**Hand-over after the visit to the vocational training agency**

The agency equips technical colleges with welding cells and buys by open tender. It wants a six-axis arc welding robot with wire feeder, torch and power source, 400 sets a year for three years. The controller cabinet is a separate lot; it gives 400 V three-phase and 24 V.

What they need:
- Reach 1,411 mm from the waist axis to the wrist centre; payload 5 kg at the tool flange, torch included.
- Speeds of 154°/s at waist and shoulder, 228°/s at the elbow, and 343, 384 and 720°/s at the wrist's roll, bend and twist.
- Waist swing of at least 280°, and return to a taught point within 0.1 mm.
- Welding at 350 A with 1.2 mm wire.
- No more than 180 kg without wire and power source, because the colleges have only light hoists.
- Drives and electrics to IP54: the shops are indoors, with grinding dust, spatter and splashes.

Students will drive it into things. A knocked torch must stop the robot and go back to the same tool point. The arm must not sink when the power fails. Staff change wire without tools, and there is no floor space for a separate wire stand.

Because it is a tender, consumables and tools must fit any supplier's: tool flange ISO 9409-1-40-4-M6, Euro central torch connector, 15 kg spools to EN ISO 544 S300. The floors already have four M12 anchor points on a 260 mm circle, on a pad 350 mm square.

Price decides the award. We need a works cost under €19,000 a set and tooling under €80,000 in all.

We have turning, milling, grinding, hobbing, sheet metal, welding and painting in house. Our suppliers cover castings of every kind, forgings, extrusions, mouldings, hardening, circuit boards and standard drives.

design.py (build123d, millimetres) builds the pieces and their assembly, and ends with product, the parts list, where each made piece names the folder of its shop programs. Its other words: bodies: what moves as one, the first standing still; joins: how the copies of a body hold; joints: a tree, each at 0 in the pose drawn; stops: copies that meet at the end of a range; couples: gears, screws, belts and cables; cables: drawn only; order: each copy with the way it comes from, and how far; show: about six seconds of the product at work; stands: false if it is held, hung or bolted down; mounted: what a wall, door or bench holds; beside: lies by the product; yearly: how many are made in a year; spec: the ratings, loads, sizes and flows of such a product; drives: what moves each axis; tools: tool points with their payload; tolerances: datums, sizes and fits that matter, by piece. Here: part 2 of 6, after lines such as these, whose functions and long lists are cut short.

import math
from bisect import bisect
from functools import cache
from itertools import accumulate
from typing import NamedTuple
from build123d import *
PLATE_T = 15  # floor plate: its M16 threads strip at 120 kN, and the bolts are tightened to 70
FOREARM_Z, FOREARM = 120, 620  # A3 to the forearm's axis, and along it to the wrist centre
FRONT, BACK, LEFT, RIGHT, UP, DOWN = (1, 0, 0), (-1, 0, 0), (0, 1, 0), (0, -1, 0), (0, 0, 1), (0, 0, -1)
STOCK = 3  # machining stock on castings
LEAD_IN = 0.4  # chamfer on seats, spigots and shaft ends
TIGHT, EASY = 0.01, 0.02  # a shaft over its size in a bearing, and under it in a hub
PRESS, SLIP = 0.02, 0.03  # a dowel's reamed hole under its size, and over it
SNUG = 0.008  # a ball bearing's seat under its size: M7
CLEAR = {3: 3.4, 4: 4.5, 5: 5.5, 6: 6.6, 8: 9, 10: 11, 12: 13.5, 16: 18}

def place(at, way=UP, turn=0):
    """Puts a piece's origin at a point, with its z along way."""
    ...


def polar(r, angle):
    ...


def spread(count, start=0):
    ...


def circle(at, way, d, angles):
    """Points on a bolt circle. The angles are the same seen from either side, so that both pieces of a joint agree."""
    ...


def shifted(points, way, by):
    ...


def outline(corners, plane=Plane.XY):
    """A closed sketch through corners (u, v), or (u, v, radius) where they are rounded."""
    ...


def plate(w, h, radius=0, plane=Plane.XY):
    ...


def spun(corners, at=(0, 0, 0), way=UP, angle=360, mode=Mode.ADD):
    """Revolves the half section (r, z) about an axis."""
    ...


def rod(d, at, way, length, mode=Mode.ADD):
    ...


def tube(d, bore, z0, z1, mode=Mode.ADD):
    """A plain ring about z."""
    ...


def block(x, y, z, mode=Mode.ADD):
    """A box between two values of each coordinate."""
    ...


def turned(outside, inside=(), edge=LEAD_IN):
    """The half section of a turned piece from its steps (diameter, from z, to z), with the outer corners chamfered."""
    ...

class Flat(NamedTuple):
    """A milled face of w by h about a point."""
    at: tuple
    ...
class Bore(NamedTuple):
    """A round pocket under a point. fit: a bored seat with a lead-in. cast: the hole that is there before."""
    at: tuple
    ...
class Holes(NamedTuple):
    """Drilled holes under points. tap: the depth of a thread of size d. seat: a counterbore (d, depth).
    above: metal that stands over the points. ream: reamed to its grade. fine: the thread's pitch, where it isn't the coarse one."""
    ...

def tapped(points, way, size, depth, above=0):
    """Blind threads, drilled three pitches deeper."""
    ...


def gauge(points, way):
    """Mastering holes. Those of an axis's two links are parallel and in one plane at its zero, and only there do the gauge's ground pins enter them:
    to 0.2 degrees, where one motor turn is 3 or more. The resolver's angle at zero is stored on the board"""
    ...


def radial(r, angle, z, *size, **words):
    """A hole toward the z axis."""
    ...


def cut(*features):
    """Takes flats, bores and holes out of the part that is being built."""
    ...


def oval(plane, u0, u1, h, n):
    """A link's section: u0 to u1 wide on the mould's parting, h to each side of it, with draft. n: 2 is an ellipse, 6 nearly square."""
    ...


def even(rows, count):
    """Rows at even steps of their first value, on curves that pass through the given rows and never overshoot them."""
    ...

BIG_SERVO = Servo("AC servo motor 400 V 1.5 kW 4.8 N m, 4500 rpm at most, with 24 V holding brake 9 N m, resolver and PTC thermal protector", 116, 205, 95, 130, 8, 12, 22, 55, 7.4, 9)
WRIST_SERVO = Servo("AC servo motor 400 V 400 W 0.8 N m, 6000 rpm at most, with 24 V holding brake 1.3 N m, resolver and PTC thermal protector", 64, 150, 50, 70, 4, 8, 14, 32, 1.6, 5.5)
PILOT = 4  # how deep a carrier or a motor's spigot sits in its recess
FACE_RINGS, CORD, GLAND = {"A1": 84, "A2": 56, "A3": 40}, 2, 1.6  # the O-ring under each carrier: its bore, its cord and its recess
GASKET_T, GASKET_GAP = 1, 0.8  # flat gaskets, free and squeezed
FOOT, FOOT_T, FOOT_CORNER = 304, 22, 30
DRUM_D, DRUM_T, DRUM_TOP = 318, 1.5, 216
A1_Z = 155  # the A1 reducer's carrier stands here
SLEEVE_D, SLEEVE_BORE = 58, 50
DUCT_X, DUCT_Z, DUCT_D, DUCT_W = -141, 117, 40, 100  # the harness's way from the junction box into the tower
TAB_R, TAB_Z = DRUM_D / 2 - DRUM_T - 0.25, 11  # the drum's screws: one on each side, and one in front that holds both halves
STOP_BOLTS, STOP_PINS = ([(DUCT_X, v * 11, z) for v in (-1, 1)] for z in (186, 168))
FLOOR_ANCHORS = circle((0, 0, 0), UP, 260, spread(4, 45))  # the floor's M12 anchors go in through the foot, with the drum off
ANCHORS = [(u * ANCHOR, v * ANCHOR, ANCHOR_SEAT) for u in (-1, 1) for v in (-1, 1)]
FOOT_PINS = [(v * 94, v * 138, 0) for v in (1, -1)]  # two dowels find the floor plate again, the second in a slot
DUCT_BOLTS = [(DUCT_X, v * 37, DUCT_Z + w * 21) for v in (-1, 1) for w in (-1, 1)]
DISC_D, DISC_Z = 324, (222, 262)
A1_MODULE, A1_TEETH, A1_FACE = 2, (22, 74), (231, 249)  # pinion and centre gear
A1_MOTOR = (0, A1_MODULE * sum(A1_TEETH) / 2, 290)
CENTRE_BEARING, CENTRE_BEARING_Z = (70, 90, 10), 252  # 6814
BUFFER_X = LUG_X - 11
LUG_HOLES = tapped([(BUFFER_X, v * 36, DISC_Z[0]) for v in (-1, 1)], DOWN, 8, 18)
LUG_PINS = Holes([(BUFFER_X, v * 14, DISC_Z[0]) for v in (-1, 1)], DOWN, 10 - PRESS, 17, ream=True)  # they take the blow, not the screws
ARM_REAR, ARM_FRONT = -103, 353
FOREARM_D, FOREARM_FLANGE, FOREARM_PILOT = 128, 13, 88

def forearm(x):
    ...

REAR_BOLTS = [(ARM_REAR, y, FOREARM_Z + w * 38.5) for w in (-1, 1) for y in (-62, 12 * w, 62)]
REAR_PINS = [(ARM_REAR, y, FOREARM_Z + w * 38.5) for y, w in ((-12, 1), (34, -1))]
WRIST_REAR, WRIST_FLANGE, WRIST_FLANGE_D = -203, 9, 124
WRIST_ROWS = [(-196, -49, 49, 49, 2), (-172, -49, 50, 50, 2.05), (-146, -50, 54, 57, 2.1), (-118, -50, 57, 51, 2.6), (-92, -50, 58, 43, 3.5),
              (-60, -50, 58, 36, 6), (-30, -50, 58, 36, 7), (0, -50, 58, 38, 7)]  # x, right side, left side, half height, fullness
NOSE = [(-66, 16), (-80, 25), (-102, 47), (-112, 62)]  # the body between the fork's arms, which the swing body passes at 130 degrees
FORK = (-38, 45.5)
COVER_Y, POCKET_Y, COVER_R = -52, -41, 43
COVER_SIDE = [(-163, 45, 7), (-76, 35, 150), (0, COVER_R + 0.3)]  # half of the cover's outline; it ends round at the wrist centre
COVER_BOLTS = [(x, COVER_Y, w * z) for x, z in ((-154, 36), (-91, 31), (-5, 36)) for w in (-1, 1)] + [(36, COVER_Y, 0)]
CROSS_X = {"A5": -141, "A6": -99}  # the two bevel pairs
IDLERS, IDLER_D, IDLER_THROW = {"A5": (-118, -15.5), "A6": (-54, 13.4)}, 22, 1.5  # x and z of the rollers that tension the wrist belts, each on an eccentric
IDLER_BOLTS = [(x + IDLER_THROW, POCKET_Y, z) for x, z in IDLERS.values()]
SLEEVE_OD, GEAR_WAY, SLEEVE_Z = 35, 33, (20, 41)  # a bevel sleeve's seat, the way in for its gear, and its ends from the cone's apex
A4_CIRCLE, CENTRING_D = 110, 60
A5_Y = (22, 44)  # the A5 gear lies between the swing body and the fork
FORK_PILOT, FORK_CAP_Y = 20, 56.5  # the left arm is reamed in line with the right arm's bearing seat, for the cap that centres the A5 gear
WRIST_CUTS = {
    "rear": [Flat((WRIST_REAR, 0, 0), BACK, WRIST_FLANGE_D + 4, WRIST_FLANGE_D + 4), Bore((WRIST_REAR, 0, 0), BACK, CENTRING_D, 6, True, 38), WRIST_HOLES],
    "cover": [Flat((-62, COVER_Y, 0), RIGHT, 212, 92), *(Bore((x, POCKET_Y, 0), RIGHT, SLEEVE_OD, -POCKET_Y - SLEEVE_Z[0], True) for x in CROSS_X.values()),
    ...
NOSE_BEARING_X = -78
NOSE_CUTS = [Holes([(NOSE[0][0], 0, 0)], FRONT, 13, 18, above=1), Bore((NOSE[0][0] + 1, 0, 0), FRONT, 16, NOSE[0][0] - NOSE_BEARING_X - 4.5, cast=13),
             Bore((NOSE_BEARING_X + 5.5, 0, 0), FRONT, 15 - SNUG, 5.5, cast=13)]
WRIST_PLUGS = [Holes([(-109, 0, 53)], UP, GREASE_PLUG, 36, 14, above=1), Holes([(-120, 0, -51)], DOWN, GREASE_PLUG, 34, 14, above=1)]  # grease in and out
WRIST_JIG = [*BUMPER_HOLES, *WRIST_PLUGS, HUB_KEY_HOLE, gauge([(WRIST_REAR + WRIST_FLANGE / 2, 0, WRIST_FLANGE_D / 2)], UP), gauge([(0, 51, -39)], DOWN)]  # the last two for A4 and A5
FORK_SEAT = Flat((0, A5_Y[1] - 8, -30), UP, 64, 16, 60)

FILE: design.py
def cover_outline(y, inset=0):
    """The outline of the wrist's cover, in the plane y."""
    with BuildSketch() as sketch:
        add(outline([(x, -z, *r) for x, z, *r in COVER_SIDE] + COVER_SIDE[::-1]))
        Circle(COVER_R + 0.3)
        if inset:
            offset(amount=-inset)
    return Plane.XZ.offset(-y) * sketch.sketch.face()


def belt_pocket(y):
    """The room for the two belts, with a bay for each roller."""
    rear, (lower, _), (upper, _) = CROSS_X["A5"], *IDLERS.values()
    return outline([(rear - 19, -19, 16), (lower - 22, -21, 12), (lower - 10, -30, 12), (lower + 10, -30, 12), (lower + 20, -22, 12), (30, -30, 28), (30, 30, 28),
                    (upper - 10, 28, 12), (upper - 28, 23, 12), (rear - 19, 19, 16)], Plane.XZ.offset(-y))


@cache
def wrist_skin():
    """The wrist housing as moulded: a flange, a body that flows into a fork, and the belt case. The mould parts at z = 0."""
    x, y0, y1, h, _ = WRIST_ROWS[-1]
    with BuildPart() as wrist:
        loft([oval(Plane.YZ.offset(row[0]), *row[1:]) for row in even(WRIST_ROWS, 15)])
        spun([(0, y0), (h + 1, y0), (h + 1, y1 + 1, 5), (0, y1 + 1)], way=LEFT)
        gap = [(px, -z) for px, z in NOSE[::-1]] + NOSE + [(60, NOSE[-1][1]), (60, -NOSE[-1][1])]
        extrude(outline(gap, Plane.XZ.offset(-FORK[1])), FORK[1] - FORK[0], mode=Mode.SUBTRACT)
        extrude(cover_outline(FORK[0]), FORK[0] - COVER_Y + STOCK)
        spun([(0, FORK[0] - 1), (26, FORK[0] - 1), (22, -33), (0, -33)], way=LEFT)
        rod(56, (0, A5_Y[1] - 2, 0), LEFT, 6)
        rod(14, IDLER_BOLTS[1], LEFT, 13)
        spun([(0, -12), (10, -12), (8.5, 0, 2), (0, 0)], WRIST_PLUGS[0].at[0])
        spun([(0, 40), (19, 40), (17, 61, 8), (0, 61)], (CROSS_X["A5"], 0, 0))
        rod(WRIST_FLANGE_D, (WRIST_REAR - STOCK, 0, 0), FRONT, WRIST_FLANGE + STOCK)
    return wrist.part


@cache
def wrist_core():
    with BuildPart() as core:
        spun([(0, WRIST_REAR - 70), (27, WRIST_REAR - 70), (27, WRIST_REAR + 6), (19, WRIST_REAR + 32), (19, -81, 4), (0, -81)], way=FRONT)
    return core.part


def make_wrist_housing():
    with BuildPart() as wrist:
        add(wrist_skin())
        add(wrist_core(), mode=Mode.SUBTRACT)
        extrude(belt_pocket(POCKET_Y), 20, mode=Mode.SUBTRACT)
        for features in WRIST_CUTS.values():
            cut(*features)
        cut(FORK_SEAT, *NOSE_CUTS, *WRIST_JIG)
    return wrist.part


COVER_H, COVER_ROOM = 15.5, 12.5
COVER_FACE = COVER_Y - GASKET_GAP
COVER_FLAT = Flat((-62, COVER_FACE, 0), LEFT, 218, 98, 4)
COVER_HOLES = Holes(shifted(COVER_BOLTS, RIGHT, GASKET_GAP + COVER_H), RIGHT, CLEAR[4], COVER_H + 1, seat=(9, 7), above=1)


@cache
def cover_skin():
    with BuildPart() as cover:
        extrude(cover_outline(COVER_FACE + 2, -0.2), COVER_H + 2, taper=3)
        fillet(cover.edges().group_by(Axis.Y)[0], 5)
        spun([(0, -1), (21, -1), (19, 2), (0, 2)], (-50, COVER_FACE - COVER_H, 0), RIGHT)
    return cover.part


def make_wrist_cover():
    with BuildPart() as cover:
        add(cover_skin())
        cut(COVER_FLAT, COVER_HOLES)
        extrude(belt_pocket(COVER_FACE), COVER_ROOM, mode=Mode.SUBTRACT)
    return cover.part


def make_wrist_gasket():
    with BuildPart() as gasket:
        extrude(cover_outline(COVER_Y), GASKET_T)
        extrude(belt_pocket(COVER_Y), GASKET_T, mode=Mode.SUBTRACT)
        cut(Holes(COVER_BOLTS, LEFT, CLEAR[4], 2))
    return gasket.part


# ---------------------------------------------------------------- swing body (origin at the wrist centre)
HUB_D, HUB_Y, SWING_D, SWING_FRONT, SWING_FLANGE_D = 82, -32, 72, 84, 82
A5_CIRCLE, A5_PILOT, A5_ANGLES = 75, 54, [45 + 30 * k for k in range(10)]
A6_CIRCLE, A6_PILOT, A6_REAR = 72, 58, 56
SWING_CUTS = {
    "A6": [Flat((SWING_FRONT, 0, 0), FRONT, SWING_FLANGE_D + 4, SWING_FLANGE_D + 4), Bore((SWING_FRONT, 0, 0), FRONT, A6_PILOT, SWING_FRONT - A6_REAR, True, 50),
           Bore((A6_REAR, 0, 0), FRONT, SLEEVE_OD, A6_REAR - SLEEVE_Z[0], True, 26), Bore((SLEEVE_Z[0], 0, 0), FRONT, GEAR_WAY, 16, cast=26),
           tapped(circle((SWING_FRONT, 0, 0), FRONT, A6_CIRCLE, spread(12, 15)), FRONT, 4, 8)],
    "A5": [Bore((0, SWING_D / 2 + 1, 0), LEFT, HUB_D + 4, SWING_D / 2 + 1 - A5_Y[0], cast=26), Bore((0, A5_Y[0], 0), LEFT, A5_PILOT, 2, True, 26),
           tapped(circle((0, A5_Y[0], 0), LEFT, A5_CIRCLE, A5_ANGLES), LEFT, 3, 7)],
    "trunnion": [Bore((0, HUB_Y - 4, 0), RIGHT, 64, 4, cast=26), Bore((0, HUB_Y, 0), RIGHT, SLEEVE_OD, -HUB_Y - SLEEVE_Z[0], True, 26), Bore((0, -SLEEVE_Z[0], 0), RIGHT, GEAR_WAY, 37, cast=26)],
}
SWING_PLUGS = [Holes([(0, 7, HUB_D / 2 - 0.5)], UP, 6, 26, 10, above=1.5), Holes([(-HUB_D / 2 + 0.5, 7, 0)], BACK, 6, 26, 10, above=1.5),  # grease for the bevels and the A5 gear, in and out
               Holes([(50, 0, SWING_D / 2 - 0.5)], UP, 6, 20, 10, above=1.5)]  # and for the A6 gear
SWING_JIG = [*SWING_PLUGS, gauge([(0, 14, -HUB_D / 2)], DOWN), gauge([(SWING_FRONT - 6, 0, -SWING_FLANGE_D / 2)], DOWN)]  # the last two for A5 and A6


@cache
def swing_skin():
    """The swing body as moulded: a hub on A5 and a barrel on A6. The mould parts at z = 0."""
    with BuildPart() as swing:
        spun([(0, HUB_Y - 2), (25, HUB_Y - 2), (28, -12, 20), (HUB_D / 2, 4, 12), (HUB_D / 2, A5_Y[0] + STOCK), (0, A5_Y[0] + STOCK)], way=LEFT)
        spun([(0, 8), (21, 8), (24, 26, 20), (SWING_D / 2, 44, 24), (SWING_D / 2, 70, 3), (SWING_FLANGE_D / 2, 73), (SWING_FLANGE_D / 2, SWING_FRONT + STOCK), (0, SWING_FRONT + STOCK)], way=FRONT)
    return swing.part


@cache
def swing_core():
    with BuildPart() as core:
        rod(27, (0, HUB_Y - 25, 0), LEFT, 105)
        spun([(0, 0), (13, 0), (13, A6_REAR + 2), (26, A6_REAR + 2), (26, SWING_FRONT + 30), (0, SWING_FRONT + 30)], way=FRONT)
    return core.part


def make_swing_body():
    with BuildPart() as swing:
        add(swing_skin())
        add(swing_core(), mode=Mode.SUBTRACT)
        for features in SWING_CUTS.values():
            cut(*features)
        cut(*SWING_JIG)
    return swing.part


# ---------------------------------------------------------------- floor plate, drum and junction box
PLATE = 316
PLATE_THREADS = Holes([(x, y, 0) for x, y, _ in ANCHORS], UP, 16, PLATE_T + 6, PLATE_T + 4)
PLATE_PINS = Holes(FOOT_PINS, UP, 8 - PRESS, PLATE_T + 2, ream=True)
FLOOR_HOLES = Holes(FLOOR_ANCHORS, UP, CLEAR[12], PLATE_T + 1, seat=(20, 8))  # for anchor screws with low heads
TAB_W, TAB_END = 16, 3
DRUM_SEAM, DRUM_LIFT = 0.5, 4  # the drum is in halves: with the buffer block turned away, each is lifted so far, over the heads of the M16 bolts, and drawn off
DRUM_GAP, GAP_Z = 20, 74  # its opening for the junction box's neck and the A1 stop: degrees to each side, and the lower edge
BOX_X, BOX_WALL = (-304, -219), 9
BOX_SIDE = [(80, 78, 5), (80, 191, 5), (46, 225, 5)]  # half of its outline seen from the rear
POWER_PLUG = (-262, 77, 137)  # on the left side, under the spool's sweep
POWER_AT = place(POWER_PLUG, LEFT)
POWER_HOLES, POWER_CUT = (32, 83), (36, 66, 4)  # bulkhead housing of a heavy-duty connector, size 10 B
POWER_BOLTS = [(POWER_PLUG[0] + u * POWER_HOLES[0] / 2, POWER_PLUG[1], POWER_PLUG[2] + w * POWER_HOLES[1] / 2) for u in (-1, 1) for w in (-1, 1)]
POWER_WINDOW = POWER_AT * plate(*POWER_CUT)
DATA_PLUG = (-262, 0, BOX_SIDE[-1][1])
DATA_BOLTS = [(DATA_PLUG[0] + u * 16, v * 35, DATA_PLUG[2]) for u in (-1, 1) for v in (-1, 1)]
LID_T = 3
LID_X = BOX_X[0] - GASKET_GAP - LID_T  # its outer face
LID_BOLTS = [(BOX_X[0], v * y, z) for y, z in ((75.5, 92), (75.5, 183), (38, 220.5)) for v in (-1, 1)]
BOARD, BOARD_Z, BOARD_GAP = (120, 72, 1.6), 132, 8  # the resolver board stands on the lid
BOARD_HOLES = [(u * (BOARD[0] / 2 - 4), v * (BOARD[1] / 2 - 4)) for u in (-1, 1) for v in (-1, 1)]
STANDOFFS = [(LID_X, u, BOARD_Z + v) for u, v in BOARD_HOLES]
STANDOFF_HOLES = Holes(STANDOFFS, BACK, 4.2, LID_T + 2)
NECK_HOLES = Holes(DUCT_BOLTS, FRONT, CLEAR[6], 52)
NECK_SEATS = Holes(shifted(DUCT_BOLTS, BACK, DUCT_X - BOX_X[1] + BOX_WALL), BACK, CLEAR[6], 42, seat=(12, 7), above=1)
BOX_EARTH = tapped([(BOX_X[1] - BOX_WALL, 12, 188)], BACK, 6, 8)
BOX_CUTS = {
    "lid": [Flat((BOX_X[0], 0, 154), BACK, 170, 162), tapped(LID_BOLTS, BACK, 4, 9)],
    "neck": [Bore((DUCT_X + STOCK, 0, DUCT_Z), FRONT, 140, STOCK, cast=DUCT_D - 2), NECK_HOLES],
    "data": [Flat(DATA_PLUG, UP, 96, 104), Holes(DATA_BOLTS, UP, 4, 16, 14), Holes([DATA_PLUG], UP, 22, 13)],
    "power": [Flat(POWER_PLUG, LEFT, 50, 136), Holes(POWER_BOLTS, LEFT, 4, 11, 9.5)],
}


def make_floor_plate():
    with BuildPart() as floor:
        extrude(plate(PLATE, PLATE, 3), -PLATE_T)
        cut(PLATE_THREADS, PLATE_PINS, FLOOR_HOLES)
    return floor.part


def make_drum_cover():
    """The right half, with a tab at its side and half a tab in front."""
    with BuildPart() as drum:
        tube(DRUM_D, DRUM_D - 2 * DRUM_T, TAB_END, DRUM_TOP)
        block((-DRUM_D, DRUM_D), (-DRUM_SEAM, DRUM_D), (0, DRUM_TOP), Mode.SUBTRACT)
        block((-DRUM_D, -TAB_W / 2), (-DRUM_D, 0), (0, FOOT_T), Mode.SUBTRACT)
        block((TAB_W / 2, DRUM_D), (-DRUM_D, -TAB_W / 2), (0, FOOT_T), Mode.SUBTRACT)
        extrude(outline([(0, 0), polar(DRUM_D, 180 - DRUM_GAP), polar(DRUM_D, 180 + DRUM_GAP)], Plane.XY.offset(GAP_Z)), DRUM_TOP, mode=Mode.SUBTRACT)
        for way in (RIGHT, FRONT):
            rod(CLEAR[6], (0, 0, TAB_Z), way, DRUM_D, Mode.SUBTRACT)
    return drum.part


def make_left_drum_cover():
    half = make_drum_cover()
    with BuildPart() as drum:
        mirror(half, Plane.XZ)
    return drum.part


def box_outline(x, inset=0, top=0):
    right = [(y - inset, z + (inset, -0.4 * inset + top, -inset + top)[k], r) for k, (y, z, r) in enumerate(BOX_SIDE)]
    right[-1] = (right[-1][0] + 0.6 * inset, *right[-1][1:])
    return outline(right + [(-y, z, r) for y, z, r in right[::-1]], Plane.YZ.offset(x))


@cache
def box_skin():
    """The junction box as moulded, with its neck. The mould parts at the lid's face."""
    with BuildPart() as box:
        extrude(box_outline(BOX_X[0] - STOCK, top=STOCK), BOX_X[1] - BOX_X[0] + STOCK, taper=1)
        fillet(box.edges().group_by(Axis.X)[-1], 3)
        extrude(plate(DUCT_W + 3, 72, 6, Plane.YZ.offset(BOX_X[1] - 1) * Pos(0, DUCT_Z)), DUCT_X + STOCK - BOX_X[1] + 1, taper=1)
    return box.part


@cache
def box_core():
    with BuildPart() as core:
        extrude(box_outline(BOX_X[0] - STOCK, BOX_WALL), BOX_X[1] - BOX_WALL - BOX_X[0] + STOCK, taper=1)
        extrude(box_outline(BOX_X[0] - STOCK, BOX_WALL), -30, taper=1)
        rod(DUCT_D, (BOX_X[1] - 15, 0, DUCT_Z), FRONT, DUCT_X - BOX_X[1] + 45)
    return core.part


def make_junction_box():
    with BuildPart() as box:
        add(box_skin())
        add(box_core(), mode=Mode.SUBTRACT)
        for features in BOX_CUTS.values():
            cut(*features)
        cut(NECK_SEATS, BOX_EARTH)
        extrude(POWER_WINDOW, -9, mode=Mode.SUBTRACT)
    return box.part


def make_box_lid():
    with BuildPart() as lid:
        extrude(box_outline(LID_X, -0.5), LID_T)
        cut(Holes(LID_BOLTS, FRONT, CLEAR[4], 6), STANDOFF_HOLES)
    return lid.part


def make_box_gasket():
    with BuildPart() as gasket:
        extrude(box_outline(BOX_X[0]), -GASKET_T)
        extrude(box_outline(BOX_X[0], BOX_WALL + 1), -GASKET_T, mode=Mode.SUBTRACT)
        cut(Holes(LID_BOLTS, FRONT, CLEAR[4], 2))
    return gasket.part


def make_resolver_board():
    with BuildPart() as board:
        extrude(plate(*BOARD[:2], 2), BOARD[2])
        cut(Holes([(u, v, 0) for u, v in BOARD_HOLES], DOWN, 3.2, 4))
    return board.part


# ---------------------------------------------------------------- A1 drive
CABLE_SLEEVE = turned([(SLEEVE_D + 0.08, A1_Z - 19, A1_Z - GLAND), (SLEEVE_D + 6, A1_Z - GLAND, A1_Z + 4), (SLEEVE_D, A1_Z + 4, 276)], [(SLEEVE_BORE, A1_Z - 19, 276)], 0.8)
KEYS = {22: (6, 2.8), 16: (5, 2.3), 70: (8, 3.3)}  # shaft: key's width, and the hub's keyway beyond the bore (DIN 6885)
PINION_HUB = (34, 270)
PINION_SET = Holes([(0, PINION_HUB[0] / 2, 261)], LEFT, 5, 11, 9, above=0.5)
BUFFER_BLOCK, BLOCK_HEAD, BUFFER_Z = (20, 56, 54), (88, 12), 184  # the block, and the head that it hangs by


def gear_blank(teeth, bore, hub):
    return turned([(A1_MODULE * (teeth + 2), *A1_FACE), (hub[0], A1_FACE[1], hub[1])], [(bore, A1_FACE[0], hub[1])])


PINION = gear_blank(A1_TEETH[0], BIG_SERVO.shaft, PINION_HUB)
CENTRE_GEAR = gear_blank(A1_TEETH[1], CENTRE_BEARING[0], (76, CENTRE_BEARING_Z))


def half_gap(radius, module, teeth, backlash):
    """Half the angle of the gap between two 20 degree involute teeth at a radius."""
    pitch, pressure = module * teeth / 2, math.radians(20)
    roll = math.acos(min(pitch * math.cos(pressure) / radius, 1))
    return math.pi / 2 / teeth + backlash / 2 / pitch + math.tan(roll) - roll - math.tan(pressure) + pressure


def spur_gap(module, teeth, backlash):
    """One tooth gap, centred on +x."""
    pitch = module * teeth / 2
    root, start = pitch - 1.25 * module, max(pitch * math.cos(math.radians(20)), pitch - 1.25 * module)
    radii = [start + (pitch + 1.1 * module - start) * (k / 5) ** 1.5 for k in range(6)]
    with BuildSketch() as gap:
        with BuildLine():
            flanks = [Spline(*[polar(r, side * math.degrees(half_gap(r, module, teeth, backlash))) for r in radii]) for side in (-1, 1)]
            floor = [polar(root, side * math.degrees(half_gap(root, module, teeth, backlash))) for side in (-1, 1)]
            Polyline(*([flanks[0] @ 0, *floor, flanks[1] @ 0] if root < start else floor))
            Line(flanks[0] @ 1, flanks[1] @ 1)
        make_face()
    return gap.sketch.face()


BACKLASH = 0.1


def spur_gear(blank, teeth, bore):
    with BuildPart() as gear:
        spun(blank)
        gap = Solid.extrude(Pos(0, 0, A1_FACE[0]) * spur_gap(A1_MODULE, teeth, BACKLASH), (0, 0, A1_FACE[1] - A1_FACE[0]))
        with PolarLocations(0, teeth, 180 / teeth):
            add(gap, mode=Mode.SUBTRACT)
        block((0, bore / 2 + KEYS[bore][1]), (-KEYS[bore][0] / 2, KEYS[bore][0] / 2), (A1_FACE[0], A1_MOTOR[2]), Mode.SUBTRACT)
    return gear.part


def make_cable_sleeve():
    with BuildPart() as sleeve:
        spun(CABLE_SLEEVE)
    return sleeve.part


def make_a1_pinion():
    with BuildPart() as pinion:
        add(spur_gear(PINION, A1_TEETH[0], BIG_SERVO.shaft))
        cut(PINION_SET)
    return pinion.part


def make_centre_gear():
    with BuildPart() as gear:
        add(spur_gear(CENTRE_GEAR, A1_TEETH[1], CENTRE_BEARING[0]))
    return gear.part


BLOCK_SIDE = [(BLOCK_HEAD[0] / 2, DISC_Z[0]), (BLOCK_HEAD[0] / 2, DISC_Z[0] - BLOCK_HEAD[1]), (BUFFER_BLOCK[1] / 2, DISC_Z[0] - BLOCK_HEAD[1], 4.5),
              (BUFFER_BLOCK[1] / 2, DISC_Z[0] - BUFFER_BLOCK[2], 3)]  # half of it
BLOCK_FACE = outline(BLOCK_SIDE + [(-y, *rest) for y, *rest in BLOCK_SIDE[::-1]], Plane.YZ.offset(BUFFER_X))
BLOCK_HOLES = Holes(shifted(LUG_HOLES.at, DOWN, BLOCK_HEAD[1]), DOWN, CLEAR[8], BLOCK_HEAD[1] + 1, seat=(14, 0.5), above=4)
BLOCK_PINS = Holes(LUG_PINS.at, UP, 10 + SLIP, 17, ream=True)
BLOCK_STUDS = [tapped([(BUFFER_X, v * BUFFER_BLOCK[1] / 2, BUFFER_Z)], (0, v, 0), 6, 10) for v in (-1, 1)]
DOG_SIDE, DOG_Z = [(DUCT_X, 23), (-166, 19, 12), (-190, 29, 2)], (158, 198)  # half of it from above: the buffers meet its flanks squarely, 2.5 degrees past A1's limits
DOG_FACE = outline(DOG_SIDE + [(x, -y, *r) for x, y, *r in DOG_SIDE[::-1]], Plane.XY.offset(sum(DOG_Z) / 2))
DOG_HOLES = Holes(STOP_BOLTS, FRONT, CLEAR[10], DUCT_X - DOG_SIDE[-1][0] + 1)
DOG_PINS = Holes(STOP_PINS, FRONT, 10 + SLIP, 17, ream=True)


def make_buffer_block():
    with BuildPart() as stop:
        extrude(BLOCK_FACE, BUFFER_BLOCK[0] / 2, both=True)
        cut(BLOCK_HOLES, BLOCK_PINS, *BLOCK_STUDS)
    return stop.part


def make_stop_dog():
    with BuildPart() as dog:
        extrude(DOG_FACE, (DOG_Z[1] - DOG_Z[0]) / 2, both=True)
        cut(DOG_HOLES, DOG_PINS)
    return dog.part


# ---------------------------------------------------------------- wrist drive in the arm
BELT_PITCH, BELT_LINE, BELT_T = 3, 0.38, 1.2  # HTD 3M: pitch, pitch line above the pulley, back
GROOVE = (1.28, 1, 0.3)  # HTD 3M groove: depth, root radius, tip radius. The root is 0.05 wider than the standard, for a 2 mm cutter
MOTOR_Y = {"A4": 68.6, "A5": -69, "A6": 0}  # the centres of their belts
MOTOR_WAY = 54  # the two outer motors go in 2 short of their places, with slack belts, and are drawn out on their screws, which leave 0.75 either way
PLATE_BACK, BOSS_BACK = ARM_REAR - 10, ARM_REAR - 50  # the A6 motor stands further back, behind its coupling
MOTOR_SEATS = {axis: (BOSS_BACK if axis == "A6" else PLATE_BACK, y, FOREARM_Z) for axis, y in MOTOR_Y.items()}
PLATE_FACE = Plane.YZ.offset(ARM_REAR) * Pos(0, FOREARM_Z) * plate(204, 92, 18)
BOSS_FACE = Plane.YZ.offset(PLATE_BACK) * Pos(0, FOREARM_Z) * plate(66, 64, 6)
MOTOR_PLATE_CUTS = {
    "rear": [Bore(MOTOR_SEATS["A6"], BACK, WRIST_SERVO.pilot, PILOT, True), Bore(forearm(BOSS_BACK + PILOT), BACK, 36, ARM_REAR - 7 - BOSS_BACK - PILOT),
             tapped(WRIST_SERVO.bolts(MOTOR_SEATS["A6"], FRONT), BACK, 4, 10)],
    "front": [*(Bore((ARM_REAR, MOTOR_Y[axis], FOREARM_Z), FRONT, MOTOR_WAY, 10.5) for axis in ("A4", "A5")), Bore(forearm(ARM_REAR), FRONT, 26 - SNUG, 5, True),
              Bore(forearm(ARM_REAR - 5), FRONT, 23, 2.5), Holes(REAR_BOLTS, FRONT, CLEAR[5], 11), Holes(REAR_PINS, FRONT, 5 + SLIP, 12, ream=True),
              Holes([p for axis in ("A4", "A5") for p in WRIST_SERVO.bolts((ARM_REAR, MOTOR_Y[axis], FOREARM_Z), FRONT)], FRONT, 4, 13, 12)],
}
COUPLING_D, COUPLING_X, COUPLING_HUB, COUPLING_SCREW = 32, (-148, -111.5), 9, 10.5  # the bellows coupling: its ends, its clamp hubs' length, and their screws from the axis
KEY_HOLE = Holes([(COUPLING_X[1] - COUPLING_HUB / 2 - 1, -COUPLING_SCREW, FOREARM_Z + 32)], UP, 6, 22, 7.5)  # reaches the front hub's screw; its plug draws up flush, on the tap's lead


def make_motor_plate():
    with BuildPart() as holder:
        extrude(PLATE_FACE, PLATE_BACK - ARM_REAR)
        extrude(BOSS_FACE, BOSS_BACK - PLATE_BACK)
        for features in MOTOR_PLATE_CUTS.values():
            cut(*features)
        cut(KEY_HOLE)
    return holder.part


class Pulley(NamedTuple):
    """An HTD 3M pulley. Its flange lies below z = 0, its hub (d, length) below that, its teeth above, and a spacing nose (d, length) on them.
    The set screw comes from +x. The two pulleys of a belt have their flanges on opposite sides."""
    teeth: int
    width: float
    bores: list
    hub: tuple
    screw: int
    screw_z: float
    nose: tuple = ()

    def outer(self):
        return self.teeth * BELT_PITCH / math.pi - 2 * BELT_LINE

    def section(self):
        hub = [(self.hub[0], -1 - self.hub[1], -1)] if self.hub else []
        nose = [(self.nose[0], self.width, self.width + self.nose[1])] if self.nose else []
        return turned([*hub, (self.outer() + 3, -1, 0), (self.outer(), 0, self.width), *nose], self.bores, 0.3)

    def groove(self):
        """Half of a groove centred on +x, as two arcs (start, end, centre): from its floor up the flank, and over the tip's radius onto the land."""
        depth, root, tip = GROOVE
        r = self.outer() / 2
        low, reach = Vector(r - depth + root, 0), r - tip
        angle = math.degrees(math.acos((low.X ** 2 + reach ** 2 - (root + tip) ** 2) / (2 * low.X * reach)))
        high = Vector(polar(reach, angle))
        flank = low + (high - low).normalized() * root
        return (Vector(r - depth, 0), flank, low), (flank, Vector(polar(r, angle)), high)

    def set_hole(self):
        r, bore = (self.hub[0] if self.screw_z < 0 else self.outer()) / 2, next(d for d, z0, z1 in self.bores if z0 <= self.screw_z <= z1) / 2
        return Holes([(r, 0, self.screw_z)], FRONT, self.screw, r - bore + 3.5, r - bore + 2, above=0.3)


PULLEYS = {  # each is bonded to its shaft with retaining compound, which takes the torque; its set screw on a flat clocks it
    "Motor pulley": Pulley(32, 10, [(14, -14, 10)], (26, 13), 4, -7),
    "A5 motor pulley": Pulley(32, 10, [(14, -1, 10)], (), 4, 5),
    "A4 shaft pulley": Pulley(48, 10, [(25, -21, 2), (23, 2, 5), (26 - SNUG, 5, 10)], (38, 20), 5, -12),
    "A5 shaft pulley": Pulley(32, 10, [(17, -1, 10)], (), 4, 5),
    "A6 drive pulley": Pulley(28, 7, [(12, -1, 9)], (), 3, 3.5, (14.6, 2)),
    "A6 hub pulley": Pulley(28, 7, [(12 - SNUG, -2, 10.7)], (14.6, 1), 3, 3.5, (17, 3.7)),
    "A5 small pulley": Pulley(28, 7, [(12, -13, 7)], (14.6, 12), 3, 3.5),
    "A5 large pulley": Pulley(32, 7, [(8, -1, 7)], (), 3, 3.5),
}


@cache
def make_pulley(name):
    size = PULLEYS[name]
    (_, flank, _), (_, land, centre) = size.groove()
    crest, across = centre + ((flank + land) / 2 - centre).normalized() * GROOVE[2], lambda p: Vector(p.X, -p.Y)
    with BuildSketch() as groove:
        with BuildLine():
            ThreePointArc(across(flank), (size.outer() / 2 - GROOVE[0], 0), flank)
            ThreePointArc(flank, crest, land)
            Polyline(land, land * 1.1, across(land) * 1.1, across(land))
            ThreePointArc(across(land), across(crest), across(flank))
        make_face()
    with BuildPart() as pulley:
        spun(size.section())
        with PolarLocations(0, size.teeth, 180 / size.teeth):
            add(Solid.extrude(groove.sketch.face(), (0, 0, size.width)), mode=Mode.SUBTRACT)
        cut(size.set_hole())
    return pulley.part


class Shaft(NamedTuple):
    """A shaft along z: steps (d, from, to), bore, flats (from, to) toward +x for set screws and hubs, the thread (size, depth) in its upper end, and grooves (d, from, to)."""
    steps: list
    bore: float
    flats: list
    end: tuple = ()
    grooves: tuple = ()

    def section(self):
        return turned(self.steps, [(self.bore, self.steps[0][1], self.steps[-1][2])] if self.bore else ())

    def end_thread(self):
        return [tapped([(0, 0, self.steps[-1][2])], UP, *self.end)] if self.end else []

    def flat_faces(self):
        radius = lambda z: next(d for d, z0, z1 in self.steps if z0 <= z <= z1) / 2
        return [Flat((radius((a + b) / 2) - FLAT, 0, (a + b) / 2), FRONT, 20, b - a, FLAT) for a, b in self.flats]


FLAT = 0.6
A4_FACE = FOREARM + WRIST_REAR - 34  # the A4 gear stands on this face of its housing
SHIM = 0.5  # each bevel gear's distance from its cone's apex is set by a ground shim, chosen from the measured stack for 0.1 of backlash
A5_GEAR_Z, A6_PIN_Z = (18, 30), 22  # from their apexes: the A5 gear's seat on its shaft, and the A6 gear's cross pin
A5_SHOULDER = CROSS_X["A5"] - A5_GEAR_Z[1] - SHIM - 5  # from the wrist centre: the front bearing of the A5 shaft stands against it
CROSS_STEP, CROSS_BEARING = 31, 37  # along A5: the cross shaft's shoulder in the wave generator, and its left bearing
A4_BEARING, A4_CLIP = (A4_FACE - 14, A4_FACE - 7), A4_FACE + 15  # the A4 wave generator is pressed home against this bearing, and a circlip holds both on the shaft
CIRCLIP = (22.9, 1.2, 1.3)  # DIN 471 for 24: the groove's diameter, the ring's thickness, the groove's width
SNAP_RING = (7.2, 0.8, 0.9)  # DIN 7993 A 8: the groove's diameter, the wire, the groove's width
# The A6 shaft carries three ball bearings in rubber sleeves, each between two snap rings, and the A5 tube is slid over them, greased; it whips only at 11000 rpm
STEADY_X, STEADY_W = (ARM_REAR - 4.5, 182, FOREARM + CROSS_X["A5"] - 23), 3.5
SNAP_GROOVES = [(SNAP_RING[0], z, z + SNAP_RING[2]) for x in STEADY_X for z in (x - SNAP_RING[2], x + STEADY_W)]
SEAL_LAND = (17.9, FOREARM + WRIST_REAR - 3, FOREARM + WRIST_REAR + 9)  # the wrist's lip seal runs here on the A5 shaft: 18 h11 to DIN 3760, hardened and plunge ground
SHAFTS = {  # the three long ones measured from A3 along the forearm
    "A4 shaft": Shaft([(25 - EASY, -73, -49), (28, -49, A4_BEARING[0]), (25 + TIGHT, A4_BEARING[0], A4_BEARING[1] - 0.5), (24 + PRESS, A4_BEARING[1] - 0.5, A4_CLIP + 3)], 20,
                      [(-73, -52), (A4_BEARING[1] + 1, A4_CLIP + 3)], grooves=[(CIRCLIP[0], A4_CLIP, A4_CLIP + CIRCLIP[2])]),
    "A5 shaft": Shaft([(17, ARM_REAR - 5, -76), (18, -76, FOREARM + A5_SHOULDER), (17 + TIGHT, FOREARM + A5_SHOULDER, FOREARM + A5_SHOULDER + 5),
                       (17 - EASY, FOREARM + A5_SHOULDER + 5, FOREARM + CROSS_X["A5"] - A5_GEAR_Z[0] - 0.5)], 13,
                      [(-101, -92), (FOREARM + CROSS_X["A5"] - 29, FOREARM + CROSS_X["A5"] - 20)], grooves=[SEAL_LAND]),
    "A6 shaft": Shaft([(8, -120.5, FOREARM + NOSE_BEARING_X - SHIM), (6, FOREARM + NOSE_BEARING_X - SHIM, FOREARM + NOSE_BEARING_X + 4.5)], 0, [], (3, 9), SNAP_GROOVES),
    "A5 cross shaft": Shaft([(8 - EASY, -62, -54), (8, -54, CROSS_STEP), (6, CROSS_STEP, CROSS_BEARING + 4.5)], 0, [(-62, -55), (23, CROSS_STEP)], (3, 9)),
}
CROSS_PINS = {"A6 shaft": Holes([(4, 0, FOREARM + CROSS_X["A6"] - A6_PIN_Z)], FRONT, 3 - PRESS, 10, above=0.3, ream=True)}


def make_shaft(name):
    with BuildPart() as shaft:
        spun(SHAFTS[name].section())
        cut(*SHAFTS[name].flat_faces(), *SHAFTS[name].end_thread(), *[CROSS_PINS[name]] if name in CROSS_PINS else [])
        for d, z0, z1 in SHAFTS[name].grooves:
            tube(d + 4, d, z0, z1, Mode.SUBTRACT)
    return shaft.part

def make_coupling():
    """Two slit clamp hubs, each with its screw, on a steel bellows."""
    (x0, x1), r = COUPLING_X, COUPLING_D / 2
    folds = [(r - 1 - 3 * (k % 2), x0 + COUPLING_HUB + k * (x1 - x0 - 2 * COUPLING_HUB) / 10) for k in range(11)]
    with BuildPart() as coupling:
        spun([*folds, *((a - 0.6, z) for a, z in folds[::-1])])
        for bore, z in ((WRIST_SERVO.shaft - EASY, x0), (8, x1 - COUPLING_HUB)):
            spun(turned([(COUPLING_D, z, z + COUPLING_HUB)], [(bore, z, z + COUPLING_HUB)]))
            block((-0.5, 0.5), (0, r), (z + 1.5, z + COUPLING_HUB - 1.5), Mode.SUBTRACT)
            rod(3, (-4, COUPLING_SCREW, z + COUPLING_HUB / 2 - 1 + 2 * (z == x0)), FRONT, 8)
            rod(5.8, (6, COUPLING_SCREW, z + COUPLING_HUB / 2 - 1 + 2 * (z == x0)), FRONT, r, Mode.SUBTRACT)
    return coupling.part


A4_RING, A4_SPLINE, A4_SPLINE_CIRCLE = 118, 88, 72
A4_RIB, A4_RIB_END = (22, FOREARM_D / 2 + 2.5), ARM_FRONT + 50
A4_HOUSING = turned([(FOREARM_PILOT - 0.04, ARM_FRONT - 5, ARM_FRONT), (2 * A4_RIB[1] + 2, ARM_FRONT, A4_RIB_END), (FOREARM_D - 2, A4_RIB_END, FOREARM + WRIST_REAR - 2)],
                    [(81, ARM_FRONT - 5, A4_BEARING[0]), (37 - SNUG, *A4_BEARING), (32, A4_BEARING[1], A4_FACE), (A4_SPLINE, A4_FACE, A4_FACE + 3),
                     (A4_RING + 2, A4_FACE + 3, FOREARM + WRIST_REAR - 2)], 0.6)
A4_HOUSING_THREADS = tapped(circle((0, 0, ARM_FRONT), UP, 112, [q + a for q in spread(4, 45) for a in (-15, 15)]), DOWN, 6, 14)
A4_HOUSING_HOLES = Holes(circle((0, 0, A4_BEARING[0]), UP, A4_SPLINE_CIRCLE, spread(12, 15)), DOWN, CLEAR[4], 15)
RETAINER = (60, 33, 2)  # d, bore, thickness: it holds the bearing's outer ring against the wave generator's thrust
RETAINER_THREADS = tapped(circle((0, 0, A4_BEARING[0]), UP, 48, spread(4)), DOWN, 4, 7.5)
A4_GAUGE = gauge([(0, A4_RIB[1], ARM_FRONT + 22)], LEFT)


def a4_housing_outline():
    """The housing's drum with four lengthwise pads."""
    half, top = A4_RIB[0] / 2, A4_RIB[1]
    with BuildSketch() as sketch:
        Circle(FOREARM_D / 2)
        with PolarLocations(0, 4):
            Polygon((top - 12, -half - 16), (top, -half), (top, half), (top - 12, half + 16), align=None)
    return Pos(0, 0, ARM_FRONT) * sketch.sketch.face()


def make_a4_housing():
    with BuildPart() as housing:
        spun(A4_HOUSING)
        extrude(Pos(0, 0, ARM_FRONT) * plate(200, 200) - a4_housing_outline(), A4_RIB_END - ARM_FRONT, mode=Mode.SUBTRACT)
        cut(A4_HOUSING_THREADS, A4_HOUSING_HOLES, RETAINER_THREADS, A4_GAUGE)
    return housing.part


def make_bearing_retainer():
    d, bore, t = RETAINER
    with BuildPart() as retainer:
        tube(d, bore, A4_BEARING[0] - t, A4_BEARING[0])
        cut(Holes(RETAINER_THREADS.at, UP, CLEAR[4], t + 1))
    return retainer.part


WRIST_SEAL, RING_SEAT = (18, 28, 7), A5_SHOULDER - WRIST_REAR  # the seal keeps the bevels' grease out of the forearm
CENTRING_RING = turned([(CENTRING_D + 0.05, -3, 0), (CENTRING_D - 0.04, 0, 5.5), (33, 5.5, RING_SEAT + 5.5)], [(WRIST_SEAL[1], -3, 4.5), (23, 4.5, RING_SEAT), (26 - SNUG, RING_SEAT, RING_SEAT + 5.5)])
CAP_PRESS = 0.04
FORK_CAP = turned([(FORK_PILOT - EASY, CROSS_BEARING, A5_Y[1] + 1), (FORK_PILOT + CAP_PRESS, A5_Y[1] + 1, FORK_CAP_Y), (27.5, FORK_CAP_Y, FORK_CAP_Y + 2.5)],
                  [(15 - SNUG, CROSS_BEARING, CROSS_BEARING + 5), (12.5, CROSS_BEARING + 5, FORK_CAP_Y - 2), (16, FORK_CAP_Y - 2, FORK_CAP_Y + 2.5)])


def make_centring_ring():
    with BuildPart() as ring:
        spun(CENTRING_RING)
    return ring.part


def make_fork_cap():
    with BuildPart() as cap:
        spun(FORK_CAP)
    return cap.part


# ---------------------------------------------------------------- bevel gears: the cone's apex is the origin
BEVEL_MODULE, BEVEL_TEETH, BEVEL_ROOT, BEVEL_FRONT, BEVEL_BACK = 1.5, 20, 1.7, 10, 18
BEVEL_PITCH = BEVEL_MODULE * BEVEL_TEETH / 2
BEVEL_TIP = (BEVEL_PITCH + BEVEL_MODULE * 0.5 ** 0.5, BEVEL_PITCH - BEVEL_MODULE * 0.5 ** 0.5)
JOURNAL = [(14.6, BEVEL_BACK, SLEEVE_Z[0] - SHIM), (12 + TIGHT / 2, SLEEVE_Z[0] - SHIM, SLEEVE_Z[1])]
CROWNING = 0.015  # each flank falls away so far toward both its ends
BEVELS = {  # what stands behind the teeth. These are straight, finely milled, crowned and polished after hardening, where a gear cutter would generate and lap spiral ones
    "Short bevel shaft": Shaft([*JOURNAL, (12 - EASY, SLEEVE_Z[1], 50)], 0, [(43, 50)]),
    "Hub bevel shaft": Shaft([*JOURNAL, (12 - EASY, SLEEVE_Z[1], 50)], 8.5, [(43, 50)]),  # the A5 cross shaft runs through it
    "Long bevel shaft": Shaft([*JOURNAL, (12 - EASY, SLEEVE_Z[1], 61)], 0, [(43, 61)], (4, 11)),
    "A5 bevel gear": Shaft([(24, BEVEL_BACK, A5_GEAR_Z[1])], 17, []),
    "A6 bevel gear": Shaft([(16, BEVEL_BACK, 26)], 8, []),
}
BEVEL_SETS = {"A5 bevel gear": Holes([(12, 0, 24.5)], FRONT, 4, 6.5, 5.2, above=0.3), "A6 bevel gear": Holes([(8, 0, A6_PIN_Z)], FRONT, 3 - PRESS, 18, above=0.3, ream=True)}
BEVEL_CORE = 12  # the widest hole that leaves a rim under the teeth


def bevel_blank(stem):
    (r, z), behind = BEVEL_TIP, stem.section()
    start = next(k for k, c in enumerate(behind) if c[1] > BEVEL_BACK + LEAD_IN + 0.01)
    end = next(k for k, c in enumerate(behind) if k > start and c[1] <= BEVEL_BACK + LEAD_IN + 0.01)
    head = [(r * BEVEL_FRONT / z, BEVEL_FRONT), (r, z), (r + z - BEVEL_BACK + 0.5, BEVEL_BACK - 0.5), (r + z - BEVEL_BACK + 0.5, BEVEL_BACK), (stem.steps[0][0] / 2, BEVEL_BACK)]
    step = [(stem.bore / 2, A5_GEAR_Z[0]), (BEVEL_CORE / 2, A5_GEAR_Z[0])] if stem.bore > BEVEL_CORE else []
    return [*head, *behind[start:end], *step, (min(stem.bore, BEVEL_CORE) / 2, BEVEL_FRONT)]


def bevel_flank(count=7):
    """Points of one flank on the back cone, root to tip, for a gap centred on +x."""
    virtual, teeth, points = BEVEL_PITCH * 2 ** 0.5, BEVEL_TEETH * 2 ** 0.5, []
    for k in range(count):
        radius = virtual - BEVEL_ROOT + (BEVEL_ROOT + 1.15 * BEVEL_MODULE) * k / (count - 1)
        angle, out = half_gap(radius, BEVEL_MODULE, teeth, BACKLASH) * 2 ** 0.5, (radius - virtual) * 0.5 ** 0.5
        points.append(Vector(*polar(BEVEL_PITCH + out, math.degrees(angle)), BEVEL_PITCH - out))
    return points


def bevel_gap():
    """One tooth gap, drawn toward the apex."""
    flank = bevel_flank()
    across = lambda size: [[Vector(p.X, side * p.Y, p.Z) * (size * 2 * BEVEL_PITCH / (p.X + p.Z)) for p in flank] for side in (-1, 1)]
    wire = lambda a, b: Wire([Edge.make_spline(a), Edge.make_line(a[-1], b[-1]), Edge.make_spline(b[::-1]), Edge.make_line(b[0], a[0])])
    return Solid.make_loft([wire(*across(0.58)), wire(*across(1.06))], ruled=True)


@cache
def make_bevel(name):
    with BuildPart() as gear:
        spun(bevel_blank(BEVELS[name]))
        gap = bevel_gap()
        with PolarLocations(0, BEVEL_TEETH, 180 / BEVEL_TEETH):
            add(gap, mode=Mode.SUBTRACT)
        cut(*BEVELS[name].flat_faces(), *BEVELS[name].end_thread(), *[BEVEL_SETS[name]] if name in BEVEL_SETS else [])
    return gear.part


SLEEVE_PRESS = 0.05  # ground, and still tight when the aluminium round it is warm; the bearings in the sleeve have C3 play for it
BEVEL_SLEEVE = turned([(SLEEVE_OD + SLEEVE_PRESS, SLEEVE_Z[0], -HUB_Y), (28, -HUB_Y, SLEEVE_Z[1] - 7), (25 + TIGHT, SLEEVE_Z[1] - 7, SLEEVE_Z[1])],
                      [(21, SLEEVE_Z[0], SLEEVE_Z[0] + 5), (18, SLEEVE_Z[0] + 5, SLEEVE_Z[1] - 5), (21, SLEEVE_Z[1] - 5, SLEEVE_Z[1])])
SPACER_Z = (SLEEVE_Z[0] + 5, SLEEVE_Z[1] - 5)  # between the inner rings, ground to the length of the sleeve's shoulder: an end screw's force passes through it, not through the balls
BEVEL_SPACER = turned([(14.6, SPACER_Z[0], SPACER_Z[0] + 1.5), (17.4, SPACER_Z[0] + 1.5, SPACER_Z[1] - 1.5), (14.6, SPACER_Z[1] - 1.5, SPACER_Z[1])], [(12.1, *SPACER_Z)], 0.2)


def make_bevel_sleeve():
    with BuildPart() as sleeve:
        spun(BEVEL_SLEEVE)
    return sleeve.part


def make_bevel_spacer():
    with BuildPart() as spacer:
        spun(BEVEL_SPACER)
    return spacer.part


# ---------------------------------------------------------------- tool flange (ISO 9409-1-40-4-M6), torch holder and torch; z = 0 is the flange's face
FLANGE_T, FLANGE_CIRCLE, FLANGE_SPIGOT = 14, 40, 50
TOOL_FLANGE = turned([(56, -FLANGE_T, -6), (FLANGE_SPIGOT - 0.03, -6, 0)], [(20, -FLANGE_T, -4), (25, -4, 0)])
FLANGE_THREADS = Holes(circle((0, 0, 0), UP, FLANGE_CIRCLE, spread(4, 45)), UP, 6, FLANGE_T + 3, FLANGE_T + 2)
FLANGE_PIN = Holes(circle((0, 0, 0), UP, FLANGE_CIRCLE, [90]), UP, 6 - PRESS, 8, ream=True)
FLANGE_HOLES = Holes(circle((0, 0, 0), UP, FLANGE_CIRCLE, spread(8, 22.5)), UP, CLEAR[3], FLANGE_T + 1, seat=(6, 8))
SENSOR_D, SENSOR_Z, SENSOR_CIRCLE = 68, (14, 74, 106), 56  # the collision sensor's body, and the end of its stem
ADAPTER = turned([(SENSOR_D - 1, -4, SENSOR_Z[0])], [(FLANGE_SPIGOT, -4, 0), (20, 0, SENSOR_Z[0])])
ADAPTER_HOLES = Holes(shifted(FLANGE_THREADS.at, UP, SENSOR_Z[0]), UP, CLEAR[6], SENSOR_Z[0] + 1, seat=(11, 7))
ADAPTER_THREADS = tapped(circle((0, 0, SENSOR_Z[0]), UP, SENSOR_CIRCLE, spread(4, 15)), UP, 4, 9)
ADAPTER_PIN = Holes(FLANGE_PIN.at, DOWN, 6 + SLIP, 8, ream=True)
SENSOR_PIN = Holes(circle((0, 0, SENSOR_Z[0]), UP, SENSOR_CIRCLE, [60]), UP, 4 - PRESS, 6, ream=True)  # with the sensor's spigot, it finds the tool point again
ADAPTER_GAUGE = gauge([(0, 0.5 - SENSOR_D / 2, SENSOR_Z[0] / 2)], RIGHT)  # A6
TORCH_Y, TORCH_AF = 100, 46  # the torch's axis from A6, and its body across flats
HOLDER_W, HOLDER_STEP = (44, 32), 26
HOLDER_BACK = TORCH_Y - TORCH_AF / 2
HOLDER_SIDE = [(-42, SENSOR_Z[2], 3), (HOLDER_BACK - 10, SENSOR_Z[2], 7), (HOLDER_BACK - 10, 66, 2), (HOLDER_BACK, 66), (HOLDER_BACK, 164), (HOLDER_BACK - 10, 164, 2),
               (HOLDER_BACK - 10, 154, 7), (-42, 154, 3)]
HOLDER_FACE = outline(HOLDER_SIDE, Plane.YZ)
HOLDER_HOLES = Holes([(0, v * 11, 154) for v in (-1, 1)], UP, CLEAR[6], 49, seat=(11, 24))
TORCH_HOLES = Holes([(u * 7, HOLDER_BACK, z) for u in (-1, 1) for z in (75, 92)], LEFT, CLEAR[5], 11)
HOLDER_STEPS = [Flat((u * HOLDER_W[1] / 2, HOLDER_STEP + 30, 115), (u, 0, 0), 60, 110, (HOLDER_W[0] - HOLDER_W[1]) / 2) for u in (-1, 1)]
STEM_PILOT, STEM_PIN = Holes([(0, 0, SENSOR_Z[2])], DOWN, 10, 5, ream=True), Holes([(15, 0, SENSOR_Z[2])], DOWN, 4 - PRESS, 6, ream=True)
TORCH_PINS = Holes([(0, HOLDER_BACK, z) for z in (83.5, 140)], LEFT, 4 - PRESS, 6, ream=True)
HOLDER_SIDE_HOLES = Holes([(-HOLDER_W[0] / 2, y, 146) for y in (-22, 0)], BACK, 5, 16, 14, seat=(9, 5))  # for a fume hood or a seam sensor; their screws keep the spatter out
PLUG_Y, LEAD_Z = 54, 121  # the sensor's plug stands on the holder, and its lead goes through it into the torch body
SENSOR_THREAD = (8, 1)  # M8 x 1, of a round connector to IEC 61076-2-104
LEAD_HOLES = [Holes([(0, PLUG_Y, SENSOR_Z[2])], DOWN, SENSOR_THREAD[0], LEAD_Z + 2 - SENSOR_Z[2], 10, fine=SENSOR_THREAD[1]),
              Holes([(0, HOLDER_BACK, LEAD_Z)], LEFT, 8, HOLDER_BACK - PLUG_Y)]
NECK_TUBE, NECK_START, NECK_RUN, NECK_BEND = (16, 1), 212, (73, 34), (100, 24)  # d and wall; z; the two straights; radius and angle
CORE_D, CORE_BORE, CORE_Z = 12.6, 5.5, (176, 26)  # the live copper core: where it begins in the torch, and where its full diameter ends past the tube
WATER_WAY, NECK_KEY = (6.8, 11.2, 2), (4, 13, 203)  # two channels between these diameters, and the wall that parts them; the key's width, its reach and its end
NECK_PLUG, COLLAR_Z = 17.96, (190, 194)  # the neck's end in the torch body; there the sleeve's collar parts the live conductor from the ferrule
FERRULE = turned([(NECK_PLUG, COLLAR_Z[1], 208), (27, 208, 213), (22, 213, 232)], [(NECK_TUBE[0] - 2 * NECK_TUBE[1], COLLAR_Z[1], NECK_START), (NECK_TUBE[0], NECK_START, 232)])
NUT_THREAD = (30, 1.5, 196, 209)
NECK_NUT = turned([(42, 196, 220)], [(NUT_THREAD[0], *NUT_THREAD[2:]), (NUT_THREAD[0] - NUT_THREAD[1], NUT_THREAD[3], 213), (22.5, 213, 220)], 0.8)
NOZZLE_THREAD = (18, 1, 10, CORE_Z[1])  # on the holder, which lies round the water's turn and so cools the nozzle
NOZZLE_HOLDER = turned([(22, -20, NOZZLE_THREAD[2]), (NOZZLE_THREAD[0], *NOZZLE_THREAD[2:])], [(NECK_TUBE[0], -20, 0), (NECK_TUBE[0] - 2 * NECK_TUBE[1], 0, CORE_Z[1])])
TIP_THREAD = Holes([(0, 0, 44)], UP, 6, 8, 8)
GAS_HOLES = [radial(5.5, a, 33.5, 2.5, 4, above=0.3) for a in spread(4)]
NOZZLE = [(10, 10), (10.5, 10.5), (10.5, 50), (8.5, 66), (7, 66), (8.5, 50), (8.5, 28), (9, 28), (9, 10.4), (9.4, 10)]


def neck_path(before=0, beyond=0):
    with BuildLine() as path:
        run = Line((0, -before), (0, NECK_RUN[0]))
        bend = JernArc(run @ 1, (0, 1), *NECK_BEND)
        PolarLine(bend @ 1, NECK_RUN[1] + beyond, 90 + NECK_BEND[1])
    return Plane.YZ * path.wire()


NECK = Pos(0, TORCH_Y, NECK_START)
CORE_END = Pos(0, -NECK_BEND[0], NECK_RUN[0]) * Rot(NECK_BEND[1], 0, 0) * Pos(0, NECK_BEND[0], NECK_RUN[1])
NECK_END = NECK * CORE_END


def make_tool_flange():
    with BuildPart() as flange:
        spun(TOOL_FLANGE)
        cut(FLANGE_THREADS, FLANGE_PIN, FLANGE_HOLES)
    return flange.part


def make_sensor_adapter():
    with BuildPart() as adapter:
        spun(ADAPTER)
        cut(ADAPTER_HOLES, ADAPTER_THREADS, ADAPTER_PIN, SENSOR_PIN, ADAPTER_GAUGE)
    return adapter.part


def make_torch_holder():
    with BuildPart() as holder:
        extrude(HOLDER_FACE, HOLDER_W[0] / 2, both=True)
        cut(*HOLDER_STEPS, HOLDER_HOLES, TORCH_HOLES, STEM_PILOT, STEM_PIN, TORCH_PINS, HOLDER_SIDE_HOLES, *LEAD_HOLES)
    return holder.part


def water_ways(z):
    """The section of the flow and the return: 27 mm2 each."""
    with BuildSketch() as ways:
        Circle(WATER_WAY[1] / 2)
        Circle(WATER_WAY[0] / 2, mode=Mode.SUBTRACT)
        Rectangle(WATER_WAY[2], 2 * WATER_WAY[1], mode=Mode.SUBTRACT)
    return Pos(0, 0, z) * ways.sketch


def neck_tube(d, bore, before=0, beyond=0):
    with BuildPart() as pipe:
        with BuildSketch(Plane.XY.offset(-before)):
            Circle(d / 2)
            Circle(bore / 2, mode=Mode.SUBTRACT)
        sweep(path=neck_path(before, beyond))
    return pipe.part


def make_torch_neck():
    """The outer tube, which carries no current."""
    return neck_tube(NECK_TUBE[0], NECK_TUBE[0] - 2 * NECK_TUBE[1])


def make_neck_sleeve():
    """The insulation between the core and the outer tube."""
    with BuildPart() as sleeve:
        add(neck_tube(NECK_TUBE[0] - 2 * NECK_TUBE[1], CORE_D, NECK_START - COLLAR_Z[1], CORE_Z[1]))
        tube(NECK_PLUG, CORE_D, COLLAR_Z[0] - NECK_START, COLLAR_Z[1] - NECK_START)
    return sleeve.part


def make_neck_core():
    """It carries the current, the gas round the wire's liner, and the water, which turns 12 behind the contact tip: 220 W from the arc warm 2 l/min by 1.6 K."""
    before, end = NECK_START - CORE_Z[0], CORE_Z[1]
    with BuildPart() as head:
        spun(turned([(CORE_D, end - 6, end), (11, end, TIP_THREAD.at[0][2])], [(CORE_BORE, end - 6, TIP_THREAD.at[0][2])], 0))
        tube(WATER_WAY[1], WATER_WAY[0], end - 6, end - 2, Mode.SUBTRACT)
        cut(TIP_THREAD, *GAS_HOLES)
    with BuildPart() as core:
        add(neck_tube(CORE_D, CORE_BORE, before, end - 6))
        for way in water_ways(-before).faces():
            sweep(way, neck_path(before, end - 6), mode=Mode.SUBTRACT)
        add(CORE_END * head.part)
    return core.part


def make_neck_ferrule():
    """Its key stands toward +x, in the socket's slot."""
    with BuildPart() as ferrule:
        spun(FERRULE)
        block((8, NECK_KEY[1]), (0.01 - NECK_KEY[0] / 2, NECK_KEY[0] / 2 - 0.01), (NECK_KEY[2] + 0.5, 209))
    return ferrule.part


def make_neck_ring():
    return make_ring(34, 22, 2)


def make_neck_nut():
    with BuildPart() as nut:
        spun(NECK_NUT)
    return nut.part


def make_nozzle_holder():
    with BuildPart() as holder:
        spun(NOZZLE_HOLDER)
        cut(*(radial(11, a, z, 2.5, 1, above=0.3) for z, start in ((-13, 45), (-2, 0)) for a in spread(4, start)))
    return holder.part


def make_gas_nozzle():
    with BuildPart() as nozzle:
        spun(NOZZLE)
    return nozzle.part
